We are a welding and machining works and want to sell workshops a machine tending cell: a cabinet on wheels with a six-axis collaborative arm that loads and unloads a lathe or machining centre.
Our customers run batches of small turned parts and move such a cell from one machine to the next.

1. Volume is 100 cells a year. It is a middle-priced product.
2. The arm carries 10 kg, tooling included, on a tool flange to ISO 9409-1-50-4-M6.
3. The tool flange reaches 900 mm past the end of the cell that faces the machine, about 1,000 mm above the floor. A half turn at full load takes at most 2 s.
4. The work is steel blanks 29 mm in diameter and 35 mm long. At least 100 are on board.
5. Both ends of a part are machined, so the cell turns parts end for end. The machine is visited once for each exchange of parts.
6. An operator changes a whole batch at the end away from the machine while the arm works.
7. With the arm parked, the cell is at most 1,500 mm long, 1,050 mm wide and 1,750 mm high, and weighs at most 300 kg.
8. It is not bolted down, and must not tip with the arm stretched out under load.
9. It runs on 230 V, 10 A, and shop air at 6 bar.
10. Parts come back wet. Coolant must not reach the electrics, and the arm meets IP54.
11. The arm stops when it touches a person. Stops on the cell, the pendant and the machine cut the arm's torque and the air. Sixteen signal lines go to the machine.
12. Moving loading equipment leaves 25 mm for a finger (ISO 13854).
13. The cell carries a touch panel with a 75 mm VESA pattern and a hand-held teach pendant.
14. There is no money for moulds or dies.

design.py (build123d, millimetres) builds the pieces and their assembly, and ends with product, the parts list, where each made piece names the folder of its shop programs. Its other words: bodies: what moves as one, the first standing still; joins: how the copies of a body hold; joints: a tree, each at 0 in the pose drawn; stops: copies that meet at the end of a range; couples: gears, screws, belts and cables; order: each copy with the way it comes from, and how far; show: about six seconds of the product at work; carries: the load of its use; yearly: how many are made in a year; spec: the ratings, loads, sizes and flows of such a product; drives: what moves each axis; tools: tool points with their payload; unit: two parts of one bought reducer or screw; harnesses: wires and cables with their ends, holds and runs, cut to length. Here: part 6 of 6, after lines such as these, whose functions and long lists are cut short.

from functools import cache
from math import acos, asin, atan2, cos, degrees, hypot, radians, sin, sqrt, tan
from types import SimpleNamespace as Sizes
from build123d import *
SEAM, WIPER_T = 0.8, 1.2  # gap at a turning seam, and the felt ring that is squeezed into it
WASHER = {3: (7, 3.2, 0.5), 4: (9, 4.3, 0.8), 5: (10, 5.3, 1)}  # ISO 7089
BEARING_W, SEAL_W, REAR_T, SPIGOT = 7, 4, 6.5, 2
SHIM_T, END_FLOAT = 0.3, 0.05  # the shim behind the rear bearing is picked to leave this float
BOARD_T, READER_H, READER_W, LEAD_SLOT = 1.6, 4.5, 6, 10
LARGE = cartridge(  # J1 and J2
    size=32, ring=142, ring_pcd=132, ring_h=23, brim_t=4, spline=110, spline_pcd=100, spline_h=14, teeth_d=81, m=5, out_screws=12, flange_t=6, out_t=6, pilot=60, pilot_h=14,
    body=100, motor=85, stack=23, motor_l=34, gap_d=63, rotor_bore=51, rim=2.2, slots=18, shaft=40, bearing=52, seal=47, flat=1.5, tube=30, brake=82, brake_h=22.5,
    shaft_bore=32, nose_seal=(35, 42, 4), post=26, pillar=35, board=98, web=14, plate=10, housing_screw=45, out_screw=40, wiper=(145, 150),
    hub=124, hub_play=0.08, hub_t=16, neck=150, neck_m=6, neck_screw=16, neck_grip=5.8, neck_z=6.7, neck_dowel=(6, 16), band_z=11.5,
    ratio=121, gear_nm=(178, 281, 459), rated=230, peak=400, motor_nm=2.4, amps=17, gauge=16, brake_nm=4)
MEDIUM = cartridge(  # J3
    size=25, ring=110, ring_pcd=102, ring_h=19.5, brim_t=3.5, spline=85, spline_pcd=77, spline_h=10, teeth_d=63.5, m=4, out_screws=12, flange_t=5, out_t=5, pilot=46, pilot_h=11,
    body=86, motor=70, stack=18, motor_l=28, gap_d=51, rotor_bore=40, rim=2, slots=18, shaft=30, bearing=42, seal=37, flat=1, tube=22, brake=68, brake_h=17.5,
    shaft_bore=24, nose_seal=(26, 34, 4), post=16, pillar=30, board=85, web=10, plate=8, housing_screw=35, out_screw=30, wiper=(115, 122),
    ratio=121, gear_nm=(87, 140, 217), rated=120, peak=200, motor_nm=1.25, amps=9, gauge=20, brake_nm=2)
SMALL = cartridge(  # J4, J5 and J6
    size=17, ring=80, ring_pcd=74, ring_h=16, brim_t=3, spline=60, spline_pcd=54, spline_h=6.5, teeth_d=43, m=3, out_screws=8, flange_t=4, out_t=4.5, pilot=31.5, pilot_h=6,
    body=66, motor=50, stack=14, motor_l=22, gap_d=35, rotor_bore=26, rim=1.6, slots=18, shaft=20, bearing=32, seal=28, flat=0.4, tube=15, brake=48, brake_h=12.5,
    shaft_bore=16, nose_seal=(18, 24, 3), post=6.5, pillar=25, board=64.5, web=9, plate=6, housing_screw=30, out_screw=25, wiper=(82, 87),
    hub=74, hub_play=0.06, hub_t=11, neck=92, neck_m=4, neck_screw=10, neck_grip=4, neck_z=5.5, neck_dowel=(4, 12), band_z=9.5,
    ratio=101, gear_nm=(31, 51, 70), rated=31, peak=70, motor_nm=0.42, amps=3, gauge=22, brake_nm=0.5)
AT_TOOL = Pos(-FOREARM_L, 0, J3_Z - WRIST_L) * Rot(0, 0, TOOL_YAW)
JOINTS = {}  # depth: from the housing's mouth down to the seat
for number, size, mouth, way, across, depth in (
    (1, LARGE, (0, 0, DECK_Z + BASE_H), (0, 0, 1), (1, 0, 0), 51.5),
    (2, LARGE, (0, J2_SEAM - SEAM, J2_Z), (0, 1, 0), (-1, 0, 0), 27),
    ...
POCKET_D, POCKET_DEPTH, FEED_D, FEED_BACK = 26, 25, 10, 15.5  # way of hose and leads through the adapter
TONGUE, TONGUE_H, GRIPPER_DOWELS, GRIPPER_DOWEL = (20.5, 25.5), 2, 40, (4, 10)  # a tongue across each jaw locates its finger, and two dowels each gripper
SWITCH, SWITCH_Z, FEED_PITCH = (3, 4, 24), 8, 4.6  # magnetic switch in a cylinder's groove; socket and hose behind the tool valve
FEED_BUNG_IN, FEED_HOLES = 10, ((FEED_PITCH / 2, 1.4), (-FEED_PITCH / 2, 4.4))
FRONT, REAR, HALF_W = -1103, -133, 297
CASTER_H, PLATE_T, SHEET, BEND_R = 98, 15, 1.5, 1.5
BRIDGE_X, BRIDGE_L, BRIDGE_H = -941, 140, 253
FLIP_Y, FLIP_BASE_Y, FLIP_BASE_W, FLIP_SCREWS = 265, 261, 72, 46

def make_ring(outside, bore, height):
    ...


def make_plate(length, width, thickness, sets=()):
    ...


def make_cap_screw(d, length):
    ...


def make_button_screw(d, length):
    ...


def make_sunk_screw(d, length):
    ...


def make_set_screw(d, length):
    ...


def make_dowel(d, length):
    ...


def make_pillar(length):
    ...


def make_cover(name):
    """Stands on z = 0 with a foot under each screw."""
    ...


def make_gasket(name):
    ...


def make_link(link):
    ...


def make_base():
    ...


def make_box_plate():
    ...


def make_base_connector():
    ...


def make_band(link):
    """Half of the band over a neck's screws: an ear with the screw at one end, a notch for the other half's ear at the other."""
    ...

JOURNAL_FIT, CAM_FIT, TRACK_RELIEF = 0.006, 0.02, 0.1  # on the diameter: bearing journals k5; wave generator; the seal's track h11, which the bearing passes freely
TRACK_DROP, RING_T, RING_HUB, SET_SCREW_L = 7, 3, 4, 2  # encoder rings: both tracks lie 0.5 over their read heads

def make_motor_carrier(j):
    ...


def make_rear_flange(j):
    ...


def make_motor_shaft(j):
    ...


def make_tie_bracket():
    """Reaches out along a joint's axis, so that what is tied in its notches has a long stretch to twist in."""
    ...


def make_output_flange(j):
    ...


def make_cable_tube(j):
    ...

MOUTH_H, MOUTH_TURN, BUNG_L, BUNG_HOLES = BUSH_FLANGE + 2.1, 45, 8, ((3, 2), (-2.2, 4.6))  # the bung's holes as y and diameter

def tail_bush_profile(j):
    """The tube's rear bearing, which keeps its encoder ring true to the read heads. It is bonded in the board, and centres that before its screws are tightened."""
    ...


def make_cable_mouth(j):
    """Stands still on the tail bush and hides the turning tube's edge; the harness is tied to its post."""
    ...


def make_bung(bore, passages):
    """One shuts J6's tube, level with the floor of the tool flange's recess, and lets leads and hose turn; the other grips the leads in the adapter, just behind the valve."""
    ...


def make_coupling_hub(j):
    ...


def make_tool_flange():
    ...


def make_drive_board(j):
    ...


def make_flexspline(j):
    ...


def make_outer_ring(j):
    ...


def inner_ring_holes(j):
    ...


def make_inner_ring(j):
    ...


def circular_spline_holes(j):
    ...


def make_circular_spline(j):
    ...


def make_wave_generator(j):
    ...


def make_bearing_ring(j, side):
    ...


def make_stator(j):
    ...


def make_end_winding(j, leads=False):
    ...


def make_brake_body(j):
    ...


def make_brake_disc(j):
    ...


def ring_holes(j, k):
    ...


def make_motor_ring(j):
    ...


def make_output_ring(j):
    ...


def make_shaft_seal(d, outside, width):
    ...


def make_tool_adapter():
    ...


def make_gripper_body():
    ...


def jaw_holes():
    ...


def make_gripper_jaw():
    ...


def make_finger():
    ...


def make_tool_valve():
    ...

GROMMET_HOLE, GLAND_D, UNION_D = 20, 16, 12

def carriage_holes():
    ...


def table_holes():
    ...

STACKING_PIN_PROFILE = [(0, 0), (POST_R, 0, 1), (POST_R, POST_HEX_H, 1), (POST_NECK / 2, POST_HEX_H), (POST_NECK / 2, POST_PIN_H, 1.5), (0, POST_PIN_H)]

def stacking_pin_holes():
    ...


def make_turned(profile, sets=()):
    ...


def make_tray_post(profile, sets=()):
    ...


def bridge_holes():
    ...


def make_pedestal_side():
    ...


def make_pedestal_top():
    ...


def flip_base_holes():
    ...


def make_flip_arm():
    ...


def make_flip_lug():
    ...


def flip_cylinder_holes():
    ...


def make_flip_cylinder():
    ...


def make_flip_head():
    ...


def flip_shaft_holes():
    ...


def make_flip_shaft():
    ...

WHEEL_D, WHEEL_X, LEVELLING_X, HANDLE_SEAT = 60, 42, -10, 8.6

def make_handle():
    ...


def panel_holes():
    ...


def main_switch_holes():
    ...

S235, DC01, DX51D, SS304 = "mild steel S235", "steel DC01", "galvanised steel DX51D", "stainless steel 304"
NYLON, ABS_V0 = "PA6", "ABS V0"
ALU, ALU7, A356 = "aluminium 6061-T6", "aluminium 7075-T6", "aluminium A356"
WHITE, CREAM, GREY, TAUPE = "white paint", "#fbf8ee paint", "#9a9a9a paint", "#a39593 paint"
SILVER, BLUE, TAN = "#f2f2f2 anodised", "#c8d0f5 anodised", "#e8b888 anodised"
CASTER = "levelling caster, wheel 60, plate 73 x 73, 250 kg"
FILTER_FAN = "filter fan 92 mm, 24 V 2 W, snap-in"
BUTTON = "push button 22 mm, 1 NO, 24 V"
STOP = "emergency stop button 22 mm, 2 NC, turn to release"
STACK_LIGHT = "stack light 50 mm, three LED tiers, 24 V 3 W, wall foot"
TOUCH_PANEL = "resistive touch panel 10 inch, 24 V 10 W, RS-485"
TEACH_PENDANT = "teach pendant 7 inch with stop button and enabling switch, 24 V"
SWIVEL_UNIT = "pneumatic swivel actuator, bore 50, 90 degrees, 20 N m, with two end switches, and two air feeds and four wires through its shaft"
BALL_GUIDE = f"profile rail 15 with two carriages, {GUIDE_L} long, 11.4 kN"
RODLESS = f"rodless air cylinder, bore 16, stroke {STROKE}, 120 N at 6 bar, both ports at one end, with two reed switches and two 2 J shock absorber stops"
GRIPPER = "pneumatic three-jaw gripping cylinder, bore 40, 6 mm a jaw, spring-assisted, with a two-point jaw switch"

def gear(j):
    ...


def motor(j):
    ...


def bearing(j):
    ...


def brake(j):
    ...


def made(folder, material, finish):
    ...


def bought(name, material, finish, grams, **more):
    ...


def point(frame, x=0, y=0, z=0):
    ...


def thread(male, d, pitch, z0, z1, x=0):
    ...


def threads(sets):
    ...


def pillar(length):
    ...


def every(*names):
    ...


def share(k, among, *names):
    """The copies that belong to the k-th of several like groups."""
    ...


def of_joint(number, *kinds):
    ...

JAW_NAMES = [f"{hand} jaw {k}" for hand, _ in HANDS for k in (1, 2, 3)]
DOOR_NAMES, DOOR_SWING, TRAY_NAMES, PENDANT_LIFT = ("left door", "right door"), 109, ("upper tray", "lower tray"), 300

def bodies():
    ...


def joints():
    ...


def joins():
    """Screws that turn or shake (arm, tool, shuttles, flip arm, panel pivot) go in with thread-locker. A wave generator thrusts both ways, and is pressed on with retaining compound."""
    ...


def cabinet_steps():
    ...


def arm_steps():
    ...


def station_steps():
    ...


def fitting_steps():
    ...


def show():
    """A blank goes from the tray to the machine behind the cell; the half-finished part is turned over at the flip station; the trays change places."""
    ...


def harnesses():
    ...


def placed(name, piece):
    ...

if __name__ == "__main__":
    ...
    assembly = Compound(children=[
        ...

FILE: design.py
        *placed("Stacking pin", make_tray_post(STACKING_PIN_PROFILE, stacking_pin_holes())),  # Stacking pin
        *placed("Tray screw", make_sunk_screw(6, 40)),  # Tray screw
        *placed("Handle", make_handle()),  # Handle
        *placed("Handle screw", make_cap_screw(6, 16)),  # Handle screw
        *placed("Bridge top", make_plate(BRIDGE_L, 2 * HALF_W, PLATE_T, bridge_holes())),  # Bridge top
        *placed("Bridge screw", make_sunk_screw(6, 30)),  # Bridge screw
        *placed("Pedestal side", make_pedestal_side()),  # Pedestal side
        *placed("Pedestal top", make_pedestal_top()),  # Pedestal top
        *placed("Pedestal screw", make_sunk_screw(4, 25)),  # Pedestal screw
        *placed("Flip base", make_plate(BRIDGE_L, FLIP_BASE_W, PLATE_T, flip_base_holes())),  # Flip base
        *placed("Flip base screw", make_sunk_screw(6, 25)),  # Flip base screw
        *placed("Flip cylinder", make_flip_cylinder()),  # Flip cylinder
        *placed("Flip head", make_flip_head()),  # Flip head
        *placed("Flip shaft", make_flip_shaft()),  # Flip shaft
        *placed("Swing switch", make_plate(*SWITCH)),  # Swing switch
        *placed("Flip lug", make_flip_lug()),  # Flip lug
        *placed("Lug screw", make_sunk_screw(5, 20)),  # Lug screw
        *placed("Flip arm", make_flip_arm()),  # Flip arm
        *placed("Flip arm screw", make_sunk_screw(4, 25)),  # Flip arm screw
        *placed("Base", make_base()),  # Base
        *placed("Foot screw", make_cap_screw(10, 30)),  # Foot screw
        *placed("Foot dowel", make_dowel(6, 20)),  # Foot dowel
        *placed("Box plate", make_box_plate()),  # Box plate
        *placed("Box screw", make_button_screw(4, 10)),  # Box screw
        *placed("Base connector", make_base_connector()),  # Base connector
        *placed("Connector screw", make_button_screw(3, 8)),  # Connector screw
        *placed("Shoulder", make_link("shoulder")),  # Shoulder
        *placed("Upper arm", make_link("upper arm")),  # Upper arm
        *placed("Elbow", make_link("elbow")),  # Elbow
        *placed("Forearm", make_link("forearm")),  # Forearm
        *placed("Wrist", make_link("wrist")),  # Wrist
        *placed("Shoulder cover", make_cover("shoulder")),  # Shoulder cover
        *placed("Shoulder gasket", make_gasket("shoulder")),  # Shoulder gasket
        *placed("Lower cover", make_cover("lower")),  # Lower cover
        *placed("Lower gasket", make_gasket("lower")),  # Lower gasket
        *placed("Upper cover", make_cover("upper")),  # Upper cover
        *placed("Upper gasket", make_gasket("upper")),  # Upper gasket
        *placed("Elbow cover", make_cover("elbow")),  # Elbow cover
        *placed("Elbow gasket", make_gasket("elbow")),  # Elbow gasket
        *placed("Forearm cover", make_cover("forearm")),  # Forearm cover
        *placed("Forearm gasket", make_gasket("forearm")),  # Forearm gasket
        *placed("Wrist cover", make_cover("wrist")),  # Wrist cover
        *placed("Wrist gasket", make_gasket("wrist")),  # Wrist gasket
        *placed("Cover screw", make_button_screw(3, 8)),  # Cover screw
        *placed("Coupling hub 32", make_coupling_hub(LARGE)),  # Coupling hub 32
        *placed("Neck dowel 32", make_dowel(*LARGE.neck_dowel)),  # Neck dowel 32
        *placed("Neck screw 32", make_cap_screw(6, 16)),  # Neck screw 32
        *placed("Band 32", make_band("shoulder")),  # Band 32
        *placed("Coupling hub 17", make_coupling_hub(SMALL)),  # Coupling hub 17
        *placed("Neck dowel 17", make_dowel(*SMALL.neck_dowel)),  # Neck dowel 17
        *placed("Neck screw 17", make_cap_screw(4, 10)),  # Neck screw 17
        *placed("Band 17", make_band("forearm")),  # Band 17
        *placed("Band screw", make_sunk_screw(3, 8)),  # Band screw
        *placed("Motor carrier 32", make_motor_carrier(LARGE)),  # Motor carrier 32
        *placed("Rear flange 32", make_rear_flange(LARGE)),  # Rear flange 32
        *placed("Motor shaft 32", make_motor_shaft(LARGE)),  # Motor shaft 32
        *placed("Output flange 32", make_output_flange(LARGE)),  # Output flange 32
        *placed("Cable tube 32", make_cable_tube(LARGE)),  # Cable tube 32
        *placed("Drive board 32", make_drive_board(LARGE)),  # Drive board 32
        *placed("Tail bush 32", make_turned(tail_bush_profile(LARGE))),  # Tail bush 32
        *placed("Cable mouth 32", make_cable_mouth(LARGE)),  # Cable mouth 32
        *placed("Flexspline 32", make_flexspline(LARGE)),  # Flexspline 32
        *placed("Roller outer ring 32", make_outer_ring(LARGE)),  # Roller outer ring 32
        *placed("Roller inner ring 32", make_inner_ring(LARGE)),  # Roller inner ring 32
        *placed("Circular spline 32", make_circular_spline(LARGE)),  # Circular spline 32
        *placed("Wave generator 32", make_wave_generator(LARGE)),  # Wave generator 32
        *placed("Stator 32", make_stator(LARGE)),  # Stator 32
        *placed("Front winding 32", make_end_winding(LARGE)),  # Front winding 32
        *placed("Rear winding 32", make_end_winding(LARGE, leads=True)),  # Rear winding 32
        *placed("Rotor 32", make_ring(LARGE.gap_d - 1.2, LARGE.rotor_bore, LARGE.stack)),  # Rotor 32
        *placed("Bearing outer 32", make_bearing_ring(LARGE, 1)),  # Bearing outer 32
        *placed("Bearing inner 32", make_bearing_ring(LARGE, -1)),  # Bearing inner 32
        *placed("Bearing shim 32", make_ring(LARGE.bearing - 0.2, LARGE.bearing - 5, SHIM_T)),  # Bearing shim 32
        *placed("Shaft seal 32", make_shaft_seal(LARGE.shaft - TRACK_RELIEF, LARGE.seal, SEAL_W)),  # Shaft seal 32
        *placed("Nose seal 32", make_shaft_seal(*LARGE.nose_seal)),  # Nose seal 32
        *placed("Brake 32", make_brake_body(LARGE)),  # Brake 32
        *placed("Brake disc 32", make_brake_disc(LARGE)),  # Brake disc 32
        *placed("Motor encoder ring 32", make_motor_ring(LARGE)),  # Motor encoder ring 32
        *placed("Output encoder ring 32", make_output_ring(LARGE)),  # Output encoder ring 32
        *placed("Pillar 32", make_pillar(LARGE.pillar)),  # Pillar 32
        *placed("Gear retainer 32", make_cap_screw(3, 30)),  # Gear retainer 32
        *placed("Housing screw 32", make_cap_screw(5, 45)),  # Housing screw 32
        *placed("Output screw 32", make_cap_screw(5, 40)),  # Output screw 32
        *placed("Output washer 32", make_ring(*WASHER[5])),  # Output washer 32
        *placed("Output dowel 32", make_dowel(5, 16)),  # Output dowel 32
        *placed("Wiper ring 32", make_ring(*LARGE.wiper[::-1], WIPER_T)),  # Wiper ring 32

        *placed("Motor carrier 25", make_motor_carrier(MEDIUM)),  # Motor carrier 25
        *placed("Rear flange 25", make_rear_flange(MEDIUM)),  # Rear flange 25
        *placed("Motor shaft 25", make_motor_shaft(MEDIUM)),  # Motor shaft 25
        *placed("Output flange 25", make_output_flange(MEDIUM)),  # Output flange 25
        *placed("Cable tube 25", make_cable_tube(MEDIUM)),  # Cable tube 25
        *placed("Drive board 25", make_drive_board(MEDIUM)),  # Drive board 25
        *placed("Tail bush 25", make_turned(tail_bush_profile(MEDIUM))),  # Tail bush 25
        *placed("Cable mouth 25", make_cable_mouth(MEDIUM)),  # Cable mouth 25
        *placed("Flexspline 25", make_flexspline(MEDIUM)),  # Flexspline 25
        *placed("Roller outer ring 25", make_outer_ring(MEDIUM)),  # Roller outer ring 25
        *placed("Roller inner ring 25", make_inner_ring(MEDIUM)),  # Roller inner ring 25
        *placed("Circular spline 25", make_circular_spline(MEDIUM)),  # Circular spline 25
        *placed("Wave generator 25", make_wave_generator(MEDIUM)),  # Wave generator 25
        *placed("Stator 25", make_stator(MEDIUM)),  # Stator 25
        *placed("Front winding 25", make_end_winding(MEDIUM)),  # Front winding 25
        *placed("Rear winding 25", make_end_winding(MEDIUM, leads=True)),  # Rear winding 25
        *placed("Rotor 25", make_ring(MEDIUM.gap_d - 1.2, MEDIUM.rotor_bore, MEDIUM.stack)),  # Rotor 25
        *placed("Bearing outer 25", make_bearing_ring(MEDIUM, 1)),  # Bearing outer 25
        *placed("Bearing inner 25", make_bearing_ring(MEDIUM, -1)),  # Bearing inner 25
        *placed("Bearing shim 25", make_ring(MEDIUM.bearing - 0.2, MEDIUM.bearing - 5, SHIM_T)),  # Bearing shim 25
        *placed("Shaft seal 25", make_shaft_seal(MEDIUM.shaft - TRACK_RELIEF, MEDIUM.seal, SEAL_W)),  # Shaft seal 25
        *placed("Nose seal 25", make_shaft_seal(*MEDIUM.nose_seal)),  # Nose seal 25
        *placed("Brake 25", make_brake_body(MEDIUM)),  # Brake 25
        *placed("Brake disc 25", make_brake_disc(MEDIUM)),  # Brake disc 25
        *placed("Motor encoder ring 25", make_motor_ring(MEDIUM)),  # Motor encoder ring 25
        *placed("Output encoder ring 25", make_output_ring(MEDIUM)),  # Output encoder ring 25
        *placed("Pillar 25", make_pillar(MEDIUM.pillar)),  # Pillar 25
        *placed("Gear retainer 25", make_cap_screw(3, 25)),  # Gear retainer 25
        *placed("Housing screw 25", make_cap_screw(4, 35)),  # Housing screw 25
        *placed("Output screw 25", make_cap_screw(4, 30)),  # Output screw 25
        *placed("Output washer 25", make_ring(*WASHER[4])),  # Output washer 25
        *placed("Output dowel 25", make_dowel(4, 14)),  # Output dowel 25
        *placed("Wiper ring 25", make_ring(*MEDIUM.wiper[::-1], WIPER_T)),  # Wiper ring 25
        *placed("Motor carrier 17", make_motor_carrier(SMALL)),  # Motor carrier 17
        *placed("Rear flange 17", make_rear_flange(SMALL)),  # Rear flange 17
        *placed("Motor shaft 17", make_motor_shaft(SMALL)),  # Motor shaft 17
        *placed("Output flange 17", make_output_flange(SMALL)),  # Output flange 17
        *placed("Cable tube 17", make_cable_tube(SMALL)),  # Cable tube 17
        *placed("Drive board 17", make_drive_board(SMALL)),  # Drive board 17
        *placed("Tail bush 17", make_turned(tail_bush_profile(SMALL))),  # Tail bush 17
        *placed("Cable mouth 17", make_cable_mouth(SMALL)),  # Cable mouth 17
        *placed("Flexspline 17", make_flexspline(SMALL)),  # Flexspline 17
        *placed("Roller outer ring 17", make_outer_ring(SMALL)),  # Roller outer ring 17
        *placed("Roller inner ring 17", make_inner_ring(SMALL)),  # Roller inner ring 17
        *placed("Circular spline 17", make_circular_spline(SMALL)),  # Circular spline 17
        *placed("Wave generator 17", make_wave_generator(SMALL)),  # Wave generator 17
        *placed("Stator 17", make_stator(SMALL)),  # Stator 17
        *placed("Front winding 17", make_end_winding(SMALL)),  # Front winding 17
        *placed("Rear winding 17", make_end_winding(SMALL, leads=True)),  # Rear winding 17
        *placed("Rotor 17", make_ring(SMALL.gap_d - 1.2, SMALL.rotor_bore, SMALL.stack)),  # Rotor 17
        *placed("Bearing outer 17", make_bearing_ring(SMALL, 1)),  # Bearing outer 17
        *placed("Bearing inner 17", make_bearing_ring(SMALL, -1)),  # Bearing inner 17
        *placed("Bearing shim 17", make_ring(SMALL.bearing - 0.2, SMALL.bearing - 5, SHIM_T)),  # Bearing shim 17
        *placed("Shaft seal 17", make_shaft_seal(SMALL.shaft - TRACK_RELIEF, SMALL.seal, SEAL_W)),  # Shaft seal 17
        *placed("Nose seal 17", make_shaft_seal(*SMALL.nose_seal)),  # Nose seal 17
        *placed("Brake 17", make_brake_body(SMALL)),  # Brake 17
        *placed("Brake disc 17", make_brake_disc(SMALL)),  # Brake disc 17
        *placed("Motor encoder ring 17", make_motor_ring(SMALL)),  # Motor encoder ring 17
        *placed("Output encoder ring 17", make_output_ring(SMALL)),  # Output encoder ring 17
        *placed("Pillar 17", make_pillar(SMALL.pillar)),  # Pillar 17
        *placed("Gear retainer 17", make_cap_screw(3, 20)),  # Gear retainer 17
        *placed("Housing screw 17", make_cap_screw(3, 30)),  # Housing screw 17
        *placed("Output screw 17", make_cap_screw(3, 25)),  # Output screw 17
        *placed("Output washer 17", make_ring(*WASHER[3])),  # Output washer 17
        *placed("Output dowel 17", make_dowel(3, 12)),  # Output dowel 17
        *placed("Wiper ring 17", make_ring(*SMALL.wiper[::-1], WIPER_T)),  # Wiper ring 17
        *placed("Housing dowel", make_dowel(3, 10)),  # Housing dowel
        *placed("Flange retainer", make_sunk_screw(3, 10)),  # Flange retainer
        *placed("Tie bracket", make_tie_bracket()),  # Tie bracket
        *placed("Bracket screw", make_button_screw(3, 5)),  # Bracket screw
        *placed("Tube bung", make_bung(SMALL.tube_bore, BUNG_HOLES)),  # Tube bung
        *placed("Ring set screw", make_set_screw(2, SET_SCREW_L)),  # Ring set screw
        *placed("Rear flange screw", make_cap_screw(3, 12)),  # Rear flange screw
        *placed("Brake screw", make_cap_screw(3, 12)),  # Brake screw
        *placed("Board screw", make_button_screw(3, 6)),  # Board screw
        *placed("Encoder reader", make_plate(READER_W, READER_W, READER_H)),  # Encoder reader
        *placed("Tool flange", make_tool_flange()),  # Tool flange
        *placed("Tool dowel", make_dowel(6, 12)),  # Tool dowel
        *placed("Tool adapter", make_tool_adapter()),  # Tool adapter
        *placed("Feed bung", make_bung(FEED_D, FEED_HOLES)),  # Feed bung
        *placed("Adapter screw", make_cap_screw(6, 20)),  # Adapter screw
        *placed("Gripper body", make_gripper_body()),  # Gripper body
        *placed("Gripper jaw", make_gripper_jaw()),  # Gripper jaw
        *placed("Jaw switch", make_plate(*SWITCH)),  # Jaw switch
        *placed("Gripper dowel", make_dowel(*GRIPPER_DOWEL)),  # Gripper dowel
        *placed("Gripper screw", make_cap_screw(4, 30)),  # Gripper screw
        *placed("Finger", make_finger()),  # Finger
        *placed("Finger screw", make_cap_screw(3, 12)),  # Finger screw
        *placed("Tool valve", make_tool_valve()),  # Tool valve
        *placed("Valve screw", make_cap_screw(3, 12)),  # Valve screw
    ])

product = {
    "name": "Two-station machine tending cell with a 10 kg collaborative arm",
    "yearly": 100,
    "pieces": {
        "Bottom plate": made("bottom_plate", S235, WHITE),
        "Post": made("post", S235, WHITE),
        "Panel post": made("panel_post", S235, WHITE),
        "Side rail": made("side_rail", S235, WHITE),
        "Cross rail": made("cross_rail", S235, WHITE),
        "Gutter": made("gutter", DC01, WHITE),
        "Gutter end": made("gutter_end", DC01, WHITE),
        "Pan runner": made("pan_runner", DC01, WHITE),
        "Drip pan": made("drip_pan", SS304, "stainless steel"),
        "Pan side": made("pan_side", SS304, "stainless steel"),
        "Drain pipe": made("drain_pipe", SS304, "stainless steel"),
        "Strainer": bought("slotted drain strainer for a 17 mm bore", SS304, "stainless steel", 15),
        "Coolant can": bought("flat wide-neck canister 2 l", "HDPE", "white plastic", 160),
        "Gusset": made("gusset", S235, CREAM),
        "Overhang": made("overhang", S235, WHITE),
        "Near plinth": made("near_plinth", DC01, GREY),
        "Far plinth": made("far_plinth", DC01, GREY),
        "Recess plinth": made("recess_plinth", DC01, GREY),
        "Near skin": made("near_skin", DC01, WHITE),
        "Far skin": made("far_skin", DC01, WHITE),
        "Recess panel": made("recess_panel", DC01, WHITE),
        "Rear panel": made("rear_panel", DC01, WHITE),
        "Rear cover": made("rear_cover", DC01, TAUPE),
        "Rear cheek": made("rear_cheek", DC01, TAUPE),
        "Cable cover": made("cable_cover", DC01, WHITE),
        "Cable cover nut": {"bought": "CLINCH M5"},
        "Cable cover screw": {"bought": "ISO7380 M5x8"},
        "Pivot lug": made("pivot_lug", S235, WHITE),
        "Catch bar": made("catch_bar", S235, WHITE),
        "Pendant hook": made("pendant_hook", DC01, WHITE),
        "Deck": made("deck", S235, WHITE),
        "Deck screw": {"bought": "ISO4762 M6x12"},
        "Caster": bought(CASTER, "die-cast aluminium", "black paint", 850, threads=[thread(True, 12, 1.75, 57, 68, LEVELLING_X)]),
        "Caster wheel": bought(CASTER, "PA6", "black plastic", 100),
        "Levelling wheel": bought(CASTER, "PA6", "#b0403a plastic", 15, threads=[thread(False, 12, 1.75, 0, 9)]),
        "Caster screw": {"bought": "ISO4762 M6x16"},
        "Floor": made("floor", DX51D, "zinc steel"),
        "Controller": bought("robot controller 230 V, 48 V 20 A out (60 A peak), with brake chopper and two-channel stop inputs and outputs", "sheet steel", "dark grey paint", 14000),
        "Floor screw": {"bought": "ISO4762 M6x16"},
        "Electrical plate": made("electrical_plate", DX51D, "zinc steel"),
        "Plate nut": {"bought": "CLINCH M4"},
        "Roof screw": {"bought": "ISO7380 M4x8"},
        "DIN rail": bought("top-hat rail 35 x 7.5 x 420", "steel", "zinc steel", 150),
        "Rail screw": {"bought": "ISO7380 M4x6"},
        "Breaker": bought("circuit breaker, 2 pole, C10, 230 V", "PA6", "light grey plastic", 220),
        "Power supply": bought("rail power supply 230 V to 24 V 3 A, current-limited", "aluminium", "aluminium", 500),
        "Safety relay": bought("safety relay 24 V 2 W, two channels, 3 NO and 1 NC, monitored reset", "PA6", "yellow plastic", 280),
        "PLC": bought("compact PLC 24 V, 16 inputs, 16 protected outputs in separately fed groups, Ethernet", "PC-ABS", "dark grey plastic", 600),
        "Valve block": bought("manifold with five solenoid valves 24 V 1 W (three 5/3 exhaust centre, one 5/2 two-coil, one 3/2), regulators, throttles and pressure switch", "aluminium", "aluminium", 750),
        "Dump valve": bought("two-channel safe exhaust and soft-start solenoid valve G1/4, 24 V 3 W, with monitor contact", "aluminium", "aluminium", 600),
        "Air unit": bought("lockable shut-off valve and filter regulator with gauge, 0.5 to 8 bar", "aluminium", "light grey paint", 420),
        "Unit screw": {"bought": "ISO4762 M4x12"},
        "Earth lock washer": bought("serrated lock washer DIN 6798 A 4.3", "spring steel", "zinc steel", 0.2),
        "Earth screw": {"bought": "ISO4762 M4x6"},
        "Mains inlet": bought("IEC C14 inlet, snap-in, 250 V 10 A", "PA6", "black plastic", 12),
        "Main switch": bought("rotary switch disconnector, 2 pole, 20 A 230 V, panel mounting", "PA6", "dark grey plastic", 90, threads=threads(main_switch_holes())),
        "Switch handle": bought("padlockable handle 50 x 50 for a disconnector", "PA6", "#d02820 plastic", 20),
        "Switch screw": {"bought": "ISO7380 M4x12"},
        "Mains cover": made("mains_cover", ABS_V0, "white plastic"),
        "Mains cover screw": {"bought": "ISO7380 M4x10"},
        "Mains cover nut": {"bought": "ISO4032 M4"},
        "Skin nut": {"bought": "CLINCH M4"},
        "Hatch": made("hatch", DC01, WHITE),
        "Hatch screw": {"bought": "ISO7380 M4x8"},
        "Pendant gland": {"bought": "GLAND M16"},
        "Gland nut": bought("lock nut M16x1.5", "PA6", "black plastic", 1.5, threads=[thread(False, GLAND_D, 1.5, 0, 5)]),
        "Air union": bought("bulkhead push-in union 4 mm, M12x1", "brass", "nickel", 18, threads=[thread(True, UNION_D, 1, 0, -20)]),
        "Union nut": bought("bulkhead nut M12x1", "brass", "nickel", 2, threads=[thread(False, UNION_D, 1, 0, 4)]),
        "Grommet": bought("rubber grommet 12 x 20 x 1.5", "rubber", "black rubber", 2),
        "Cable bush": bought("insulating shoulder bush 12 x 14 x 47", "PA6", "black plastic", 2),
        "Fan grille": bought(FILTER_FAN, "ABS", "white plastic", 70),
        "Fan": bought(FILTER_FAN, "PBT", "black plastic", 100),
        "Button body": bought(BUTTON, "PA6", "dark grey plastic", 25, threads=[thread(True, 22, 1, 0, -14)]),
        "Red button": bought(BUTTON, "PC", "#b03030 plastic", 2),
        "Green button": bought(BUTTON, "PC", "#2e9e50 plastic", 2),
        "Blue button": bought(BUTTON, "PC", "#2030b0 plastic", 2),
        "Stop body": bought(STOP, "PA6", "#e0d040 plastic", 40, threads=[thread(True, 22, 1, 0, -14)]),
        "Stop knob": bought(STOP, "PC", "#d02820 plastic", 10),
        "Button nut": bought("panel nut M22x1", "PA6", "black plastic", 2, threads=[thread(False, 22, 1, 0, 6)]),
        "Light foot": bought(STACK_LIGHT, "aluminium", "white paint", 160),
        "Red tier": bought(STACK_LIGHT, "PC", "#f01010 plastic", 45),
        "Yellow tier": bought(STACK_LIGHT, "PC", "#f8f010 plastic", 45),
        "Green tier": bought(STACK_LIGHT, "PC", "#10e020 plastic", 45),
        "Light screw": {"bought": "ISO7380 M4x12"},
        "Light nut": {"bought": "ISO4032 M4"},
        "Tie mount": bought("self-adhesive cable tie mount 19 x 19", "ABS", "white plastic", 1),
        "Hose guide": bought("self-adhesive wire saddle 19 x 19, eye 11", "PA6", "white plastic", 2),
        "Door": made("door", DC01, WHITE),
        "Door vent": bought("louvred exhaust filter 190 x 190, snap-in", "ABS", "#8c8c8c plastic", 190),
        "Door pull": bought("recessed pull 56 x 88, snap-in", "ABS", "#606060 plastic", 25),
        "Door washer": bought("nylon washer 6.4 x 12 x 2", "PA6", "white plastic", 0.2),
        "Door pin": {"bought": "ISO2338 6x12"},
        "Door catch": bought("magnetic catch 40 N with coded two-channel safety switch, 24 V", "PA6 with ferrite magnet", "yellow plastic", 30),
        "Door tag": bought("coded actuator tag 16 x 12 x 6, passive", "PA6", "yellow plastic", 2),
        "Catch screw": {"bought": "ISO4762 M3x10"},
        "Clevis": made("clevis", ALU, SILVER),
        "Clevis screw": {"bought": "ISO7380 M5x16"},
        "Pivot screw": {"bought": "ISO7380 M5x12"},
        "Swivel stop": {"bought": "ISO2338 4x8"},
        "Tube insert": bought("cable bush for 25 mm square tube", "PA6", "black plastic", 3),
        "Pivot shim": bought("shim DIN 988 5 x 10 x 0.5, picked to fill the gap", "steel", "bright steel", 0.2),
        "Weld nut": bought("weld nut DIN 929 M5", "mild steel", "steel", 1.7, threads=[thread(False, 5, 0.8, 0, 4)]),
        "Panel arm": made("panel_arm", S235, WHITE),
        "Panel plate": made("panel_plate", S235, WHITE),
        "Touch panel": bought(TOUCH_PANEL, "PC-ABS", "#303030 plastic", 800, threads=threads(panel_holes())),
        "Panel screen": bought(TOUCH_PANEL, "PET", "#969696 plastic", 40),
        "Panel screw": {"bought": "ISO7380 M4x10"},
        "Pendant": bought(TEACH_PENDANT, "PC-ABS", "#1c1c1c plastic", 950),
        "Pendant face": bought(TEACH_PENDANT, "PC-ABS", "#3c70e8 plastic", 30),
        "Pendant stop": bought(TEACH_PENDANT, "PC", "#d02820 plastic", 8),
        "Upper leg": made("upper_leg", ALU, SILVER),
        "Upper riser top": made("upper_riser_top", ALU, SILVER),
        "Lower leg": made("lower_leg", ALU, SILVER),
        "Lower riser top": made("lower_riser_top", ALU, SILVER),
        "Guide rail": bought(BALL_GUIDE, "bearing steel", "ground steel", 1100),
        "Carriage": bought(BALL_GUIDE, "bearing steel", "ground steel", 180, threads=threads(carriage_holes())),
        "Guide screw": {"bought": "ISO4762 M4x16"},
        "Shoe": made("shoe", ALU, SILVER),
        "Carriage screw": {"bought": "ISO10642 M4x12"},
        "Shoe screw": {"bought": "ISO10642 M6x20"},
        "Tray cylinder": bought(RODLESS, "aluminium", "aluminium", 810),
        "Cylinder table": bought(RODLESS, "aluminium", "aluminium", 120, threads=threads(table_holes())),
        "Cylinder screw": {"bought": "ISO4762 M3x30"},
        "Yoke": made("yoke", ALU, "aluminium"),
        "Shoe spacer": made("shoe_spacer", ALU, "aluminium"),
        "Driver block": made("driver_block", ALU, SILVER),
        "Yoke screw": {"bought": "ISO4762 M5x20"},
        "Table screw": {"bought": "ISO4762 M4x16"},
        "Bridge leg": made("bridge_leg", ALU, SILVER),
        "Leg screw": {"bought": "ISO10642 M6x30"},
        "Riser screw": {"bought": "ISO10642 M6x25"},
        "Tray dowel": {"bought": "ISO2338 8x16"},
        "Tray base": made("tray_base", ALU, SILVER),
        "Tray spacer": made("tray_spacer", ALU, SILVER),
        "Nest plate": made("nest_plate", ALU, SILVER),
        "Stacking pin": made("stacking_pin", ALU, SILVER),
        "Tray screw": {"bought": "ISO10642 M6x40"},
        "Handle": bought("bridge handle 126 x 37, for two M6", "aluminium", "#707070 paint", 90),
        "Handle screw": {"bought": "ISO4762 M6x16"},
        "Bridge top": made("bridge_top", ALU, SILVER),
        "Bridge screw": {"bought": "ISO10642 M6x30"},
        "Pedestal side": made("pedestal_side", ALU, BLUE),
        "Pedestal top": made("pedestal_top", ALU, SILVER),
        "Pedestal screw": {"bought": "ISO10642 M4x25"},
        "Flip base": made("flip_base", ALU, SILVER),
        "Flip base screw": {"bought": "ISO10642 M6x25"},
        "Flip cylinder": bought(SWIVEL_UNIT, "aluminium", "#38363e paint", 700, threads=threads(flip_cylinder_holes())),
        "Flip head": bought(SWIVEL_UNIT, "aluminium", "aluminium", 1300),
        "Flip shaft": bought(SWIVEL_UNIT, "steel", "bright steel", 200, threads=threads(flip_shaft_holes())),
        "Swing switch": bought(SWIVEL_UNIT, "PA6", "black plastic", 2),
        "Flip lug": made("flip_lug", ALU, SILVER),
        "Lug screw": {"bought": "ISO10642 M5x20"},
        "Flip arm": made("flip_arm", ALU, SILVER),
        "Flip arm screw": {"bought": "ISO10642 M4x25"},
        "Base": made("base", A356, WHITE),
        "Foot screw": {"bought": "ISO4762 M10x30"},
        "Foot dowel": {"bought": "ISO2338 6x20"},
        "Box plate": made("box_plate", DC01, WHITE),
        "Box screw": {"bought": "ISO7380 M4x10"},
        "Base connector": bought("heavy-duty panel connector with lever, 21 poles", "die-cast zinc", "dark grey paint", 80),
        "Connector screw": {"bought": "ISO7380 M3x8"},
        "Shoulder": made("shoulder", A356, WHITE),
        "Upper arm": made("upper_arm", A356, WHITE),
        "Elbow": made("elbow", A356, WHITE),
        "Forearm": made("forearm", A356, WHITE),
        "Wrist": made("wrist", A356, WHITE),
        "Shoulder cover": made("shoulder_cover", "PA12", WHITE),
        "Shoulder gasket": made("shoulder_gasket", "foam", "black foam"),
        "Lower cover": made("lower_cover", "PA12", WHITE),
        "Lower gasket": made("lower_gasket", "foam", "black foam"),
        "Upper cover": made("upper_cover", "PA12", WHITE),
        "Upper gasket": made("upper_gasket", "foam", "black foam"),
        "Elbow cover": made("elbow_cover", "PA12", WHITE),
        "Elbow gasket": made("elbow_gasket", "foam", "black foam"),
        "Forearm cover": made("forearm_cover", "PA12", WHITE),
        "Forearm gasket": made("forearm_gasket", "foam", "black foam"),
        "Wrist cover": made("wrist_cover", "PA12", WHITE),
        "Wrist gasket": made("wrist_gasket", "foam", "black foam"),
        "Cover screw": {"bought": "ISO7380 M3x8"},
        "Coupling hub 32": made("coupling_hub_32", ALU7, "aluminium"),
        "Neck dowel 32": {"bought": "ISO2338 6x16"},
        "Neck screw 32": {"bought": "ISO4762 M6x16"},
        "Band 32": made("band_32", "PA12", WHITE),
        "Coupling hub 17": made("coupling_hub_17", ALU7, "aluminium"),
        "Neck dowel 17": {"bought": "ISO2338 4x12"},
        "Neck screw 17": {"bought": "ISO4762 M4x10"},
        "Band 17": made("band_17", "PA12", WHITE),
        "Band screw": {"bought": "ISO10642 M3x8"},
        "Motor carrier 32": made("motor_carrier_32", ALU, "aluminium"),
        "Rear flange 32": made("rear_flange_32", ALU, "aluminium"),
        "Motor shaft 32": made("motor_shaft_32", "steel C45", "bright steel"),
        "Output flange 32": made("output_flange_32", ALU7, "aluminium"),
        "Cable tube 32": made("cable_tube_32", SS304, "stainless steel"),
        "Drive board 32": made("drive_board_32", "FR4", "green"),
        "Tail bush 32": made("tail_bush_32", NYLON, "white plastic"),
        "Cable mouth 32": made("cable_mouth_32", "PA12", "white plastic"),
        "Flexspline 32": bought(gear(LARGE), "alloy steel", "bright steel", 250),
        "Roller outer ring 32": bought(gear(LARGE), "bearing steel", "blackened steel", 1020),
        "Roller inner ring 32": bought(gear(LARGE), "bearing steel", "bright steel", 680, threads=threads(inner_ring_holes(LARGE))),
        "Circular spline 32": bought(gear(LARGE), "ductile iron", "grey steel", 430, threads=threads(circular_spline_holes(LARGE))),
        "Wave generator 32": bought(gear(LARGE), "bearing steel", "bright steel", 300),
        "Stator 32": bought(motor(LARGE), "laminated silicon steel", "steel", 290),
        "Front winding 32": bought(motor(LARGE), "copper, potted", "copper", 85),
        "Rear winding 32": bought(motor(LARGE), "copper, potted", "copper", 85),
        "Rotor 32": bought(motor(LARGE), "steel ring with neodymium magnets", "nickel", 190),
        "Bearing outer 32": bought(bearing(LARGE), "bearing steel", "bright steel", 21),
        "Bearing inner 32": bought(bearing(LARGE), "bearing steel", "bright steel", 12),
        "Bearing shim 32": bought(f"bearing shim {LARGE.bearing - 5} x {LARGE.bearing} x {SHIM_T}", "steel", "bright steel", 0.9),
        "Shaft seal 32": bought(f"shaft seal {LARGE.shaft} x {LARGE.seal} x 4", "rubber NBR", "black rubber", 2),
        "Nose seal 32": bought("shaft seal {} x {} x {}".format(*LARGE.nose_seal), "rubber NBR", "black rubber", 2),
        "Brake 32": bought(brake(LARGE), "steel", "blackened steel", 458),
        "Brake disc 32": bought(brake(LARGE), "steel with linings", "grey steel", 62),
        "Motor encoder ring 32": bought(f"magnetic encoder ring, absolute, bore {LARGE.tail}", "steel", "blackened steel", 60, threads=threads(ring_holes(LARGE, 0))),
        "Output encoder ring 32": bought(f"magnetic encoder ring with hub, absolute, bore {LARGE.tube_end}", "steel", "blackened steel", 28, threads=threads(ring_holes(LARGE, 1))),
        "Pillar 32": pillar(LARGE.pillar),
        "Gear retainer 32": {"bought": "ISO4762 M3x30"},
        "Housing screw 32": {"bought": "ISO4762 M5x45"},
        "Output screw 32": {"bought": "ISO4762 M5x40"},
        "Output washer 32": {"bought": "ISO7089 M5"},
        "Output dowel 32": {"bought": "ISO2338 5x16"},
        "Wiper ring 32": made("wiper_ring_32", "felt", "black felt"),
        "Motor carrier 25": made("motor_carrier_25", ALU, "aluminium"),
        "Rear flange 25": made("rear_flange_25", ALU, "aluminium"),
        "Motor shaft 25": made("motor_shaft_25", "steel C45", "bright steel"),
        "Output flange 25": made("output_flange_25", ALU7, "aluminium"),
        "Cable tube 25": made("cable_tube_25", SS304, "stainless steel"),
        "Drive board 25": made("drive_board_25", "FR4", "green"),
        "Tail bush 25": made("tail_bush_25", NYLON, "white plastic"),
        "Cable mouth 25": made("cable_mouth_25", "PA12", "white plastic"),
        "Flexspline 25": bought(gear(MEDIUM), "alloy steel", "bright steel", 125),
        "Roller outer ring 25": bought(gear(MEDIUM), "bearing steel", "blackened steel", 500),
        "Roller inner ring 25": bought(gear(MEDIUM), "bearing steel", "bright steel", 345, threads=threads(inner_ring_holes(MEDIUM))),
        "Circular spline 25": bought(gear(MEDIUM), "ductile iron", "grey steel", 185, threads=threads(circular_spline_holes(MEDIUM))),
        "Wave generator 25": bought(gear(MEDIUM), "bearing steel", "bright steel", 130),
        "Stator 25": bought(motor(MEDIUM), "laminated silicon steel", "steel", 160),
        "Front winding 25": bought(motor(MEDIUM), "copper, potted", "copper", 55),
        "Rear winding 25": bought(motor(MEDIUM), "copper, potted", "copper", 55),
        "Rotor 25": bought(motor(MEDIUM), "steel ring with neodymium magnets", "nickel", 112),
        "Bearing outer 25": bought(bearing(MEDIUM), "bearing steel", "bright steel", 17),
        "Bearing inner 25": bought(bearing(MEDIUM), "bearing steel", "bright steel", 9),
        "Bearing shim 25": bought(f"bearing shim {MEDIUM.bearing - 5} x {MEDIUM.bearing} x {SHIM_T}", "steel", "bright steel", 0.7),
        "Shaft seal 25": bought(f"shaft seal {MEDIUM.shaft} x {MEDIUM.seal} x 4", "rubber NBR", "black rubber", 2),
        "Nose seal 25": bought("shaft seal {} x {} x {}".format(*MEDIUM.nose_seal), "rubber NBR", "black rubber", 2),
        "Brake 25": bought(brake(MEDIUM), "steel", "blackened steel", 246),
        "Brake disc 25": bought(brake(MEDIUM), "steel with linings", "grey steel", 34),
        "Motor encoder ring 25": bought(f"magnetic encoder ring, absolute, bore {MEDIUM.tail}", "steel", "blackened steel", 45, threads=threads(ring_holes(MEDIUM, 0))),
        "Output encoder ring 25": bought(f"magnetic encoder ring with hub, absolute, bore {MEDIUM.tube_end}", "steel", "blackened steel", 19, threads=threads(ring_holes(MEDIUM, 1))),
        "Pillar 25": pillar(MEDIUM.pillar),
        "Gear retainer 25": {"bought": "ISO4762 M3x25"},
        "Housing screw 25": {"bought": "ISO4762 M4x35"},
        "Output screw 25": {"bought": "ISO4762 M4x30"},
        "Output washer 25": {"bought": "ISO7089 M4"},
        "Output dowel 25": {"bought": "ISO2338 4x14"},
        "Wiper ring 25": made("wiper_ring_25", "felt", "black felt"),
        "Motor carrier 17": made("motor_carrier_17", ALU, "aluminium"),
        "Rear flange 17": made("rear_flange_17", ALU, "aluminium"),
        "Motor shaft 17": made("motor_shaft_17", "steel C45", "bright steel"),
        "Output flange 17": made("output_flange_17", ALU7, "aluminium"),
        "Cable tube 17": made("cable_tube_17", SS304, "stainless steel"),
        "Drive board 17": made("drive_board_17", "FR4", "green"),
        "Tail bush 17": made("tail_bush_17", NYLON, "white plastic"),
        "Cable mouth 17": made("cable_mouth_17", "PA12", "white plastic"),
        "Flexspline 17": bought(gear(SMALL), "alloy steel", "bright steel", 60),
        "Roller outer ring 17": bought(gear(SMALL), "bearing steel", "blackened steel", 215),
        "Roller inner ring 17": bought(gear(SMALL), "bearing steel", "bright steel", 155, threads=threads(inner_ring_holes(SMALL))),
        "Circular spline 17": bought(gear(SMALL), "ductile iron", "grey steel", 60, threads=threads(circular_spline_holes(SMALL))),
        "Wave generator 17": bought(gear(SMALL), "bearing steel", "bright steel", 38),
        "Stator 17": bought(motor(SMALL), "laminated silicon steel", "steel", 69),
        "Front winding 17": bought(motor(SMALL), "copper, potted", "copper", 22),
        "Rear winding 17": bought(motor(SMALL), "copper, potted", "copper", 22),
        "Rotor 17": bought(motor(SMALL), "steel ring with neodymium magnets", "nickel", 49),
        "Bearing outer 17": bought(bearing(SMALL), "bearing steel", "bright steel", 12),
        "Bearing inner 17": bought(bearing(SMALL), "bearing steel", "bright steel", 6),
        "Bearing shim 17": bought(f"bearing shim {SMALL.bearing - 5} x {SMALL.bearing} x {SHIM_T}", "steel", "bright steel", 0.5),
        "Shaft seal 17": bought(f"shaft seal {SMALL.shaft} x {SMALL.seal} x 4", "rubber NBR", "black rubber", 2),
        "Nose seal 17": bought("shaft seal {} x {} x {}".format(*SMALL.nose_seal), "rubber NBR", "black rubber", 1),
        "Brake 17": bought(brake(SMALL), "steel", "blackened steel", 88),
        "Brake disc 17": bought(brake(SMALL), "steel with linings", "grey steel", 12),
        "Motor encoder ring 17": bought(f"magnetic encoder ring, absolute, bore {SMALL.tail}", "steel", "blackened steel", 32, threads=threads(ring_holes(SMALL, 0))),
        "Output encoder ring 17": bought(f"magnetic encoder ring with hub, absolute, bore {SMALL.tube_end}", "steel", "blackened steel", 14, threads=threads(ring_holes(SMALL, 1))),
        "Pillar 17": pillar(SMALL.pillar),
        "Gear retainer 17": {"bought": "ISO4762 M3x20"},
        "Housing screw 17": {"bought": "ISO4762 M3x30"},
        "Output screw 17": {"bought": "ISO4762 M3x25"},
        "Output washer 17": {"bought": "ISO7089 M3"},
        "Output dowel 17": {"bought": "ISO2338 3x12"},
        "Wiper ring 17": made("wiper_ring_17", "felt", "black felt"),
        "Housing dowel": {"bought": "ISO2338 3x10"},
        "Flange retainer": {"bought": "ISO10642 M3x10"},
        "Tie bracket": made("tie_bracket", SS304, "stainless steel"),
        "Bracket screw": {"bought": "ISO7380 M3x5"},
        "Tube bung": bought("two-hole sealing insert for a cable gland, 12 x 8, slit", "rubber", "black rubber", 1),
        "Ring set screw": {"bought": "ISO4026 M2x2"},
        "Rear flange screw": {"bought": "ISO4762 M3x12"},
        "Brake screw": {"bought": "ISO4762 M3x12"},
        "Board screw": {"bought": "ISO7380 M3x6"},
        "Encoder reader": bought("off-axis magnetic encoder read head, absolute, SSI, 3.3 V", "epoxy", "black plastic", 0.5),
        "Tool flange": made("tool_flange", ALU7, SILVER),
        "Tool dowel": {"bought": "ISO2338 6x12"},
        "Tool adapter": made("tool_adapter", ALU, BLUE),
        "Feed bung": bought("two-hole sealing insert for a cable gland, 10 x 8, slit", "rubber", "black rubber", 1),
        "Adapter screw": {"bought": "ISO4762 M6x20"},
        "Gripper body": bought(GRIPPER, "aluminium", "aluminium", 290),
        "Gripper jaw": bought(GRIPPER, "hardened steel", "blackened steel", 25, threads=threads(jaw_holes())),
        "Jaw switch": bought(GRIPPER, "PA6", "black plastic", 2),
        "Gripper dowel": {"bought": "ISO2338 4x10"},
        "Gripper screw": {"bought": "ISO4762 M4x30"},
        "Finger": made("finger", ALU, TAN),
        "Finger screw": {"bought": "ISO4762 M3x12"},
        "Tool valve": bought("twin 5/2 miniature solenoid valve with CAN node, 48 V 2 W, swivel inlet", "aluminium", TAN, 70),
        "Valve screw": {"bought": "ISO4762 M3x12"},
    },
    "bodies": bodies(),
    "joins": joins(),
    "joints": joints(),
    "stops": [
        *[{"joint": name, "at": 0, "between": share(k, 2, "Door", "Door catch")} for k, name in enumerate(DOOR_NAMES)],
        *[{"joint": name, "at": DOOR_SWING, "between": [door, "Near skin-1"]} for name, door in zip(DOOR_NAMES, every("Door"))],
        {"joint": "flip", "at": 0, "between": ["Flip arm-1", "Flip head-1"]}],
    "couples": [{"follows": f"J{n} rotor", "drive": f"J{n}", "ratio": JOINTS[n].j.ratio, "between": of_joint(n, "Wave generator", "Circular spline"), "unit": True} for n in JOINTS],
    "drives": [
        *[{"joint": f"J{n}", "by": of_joint(n, "Stator", "Rotor"), "rated": joint.j.rated, "peak": joint.j.peak, "speed": 180, "brake": True} for n, joint in JOINTS.items()],
        {"joint": "flip", "by": ["Flip head-1", "Flip shaft-1"], "rated": 20, "peak": 20, "speed": 90},
        *[{"joint": name, "by": share(k, 2, "Tray cylinder", "Cylinder table"), "rated": 60, "peak": 70, "speed": 200} for k, name in enumerate(TRAY_NAMES)],  # at 3.5 bar
        # One piston moves the three jaws of a gripper together; each is listed with its share
        *[{"joint": name, "by": [f"Gripper body-{k // 3 + 1}", f"Gripper jaw-{k + 1}"], "rated": 100, "peak": 120, "speed": 60} for k, name in enumerate(JAW_NAMES)]],
    "tools": [{"on": "Tool flange-1", "at": point(AT_TOOL), "payload_kg": 10}],
    "harnesses": harnesses(),
    "order": cabinet_steps() + arm_steps() + station_steps() + fitting_steps(),
    "show": show(),
    "carries": [{"on": [tray], "newtons": 110} for tray in every("Tray base")],  # 56 steel blanks
    "spec": {
        "grams": 240000,
        "size": [1280, None, 1575], "volts": 230, "watts": 500, "mates": [["Tool flange-1", "PCD 50"], ["Panel plate-1", "VESA 75"]]},
}
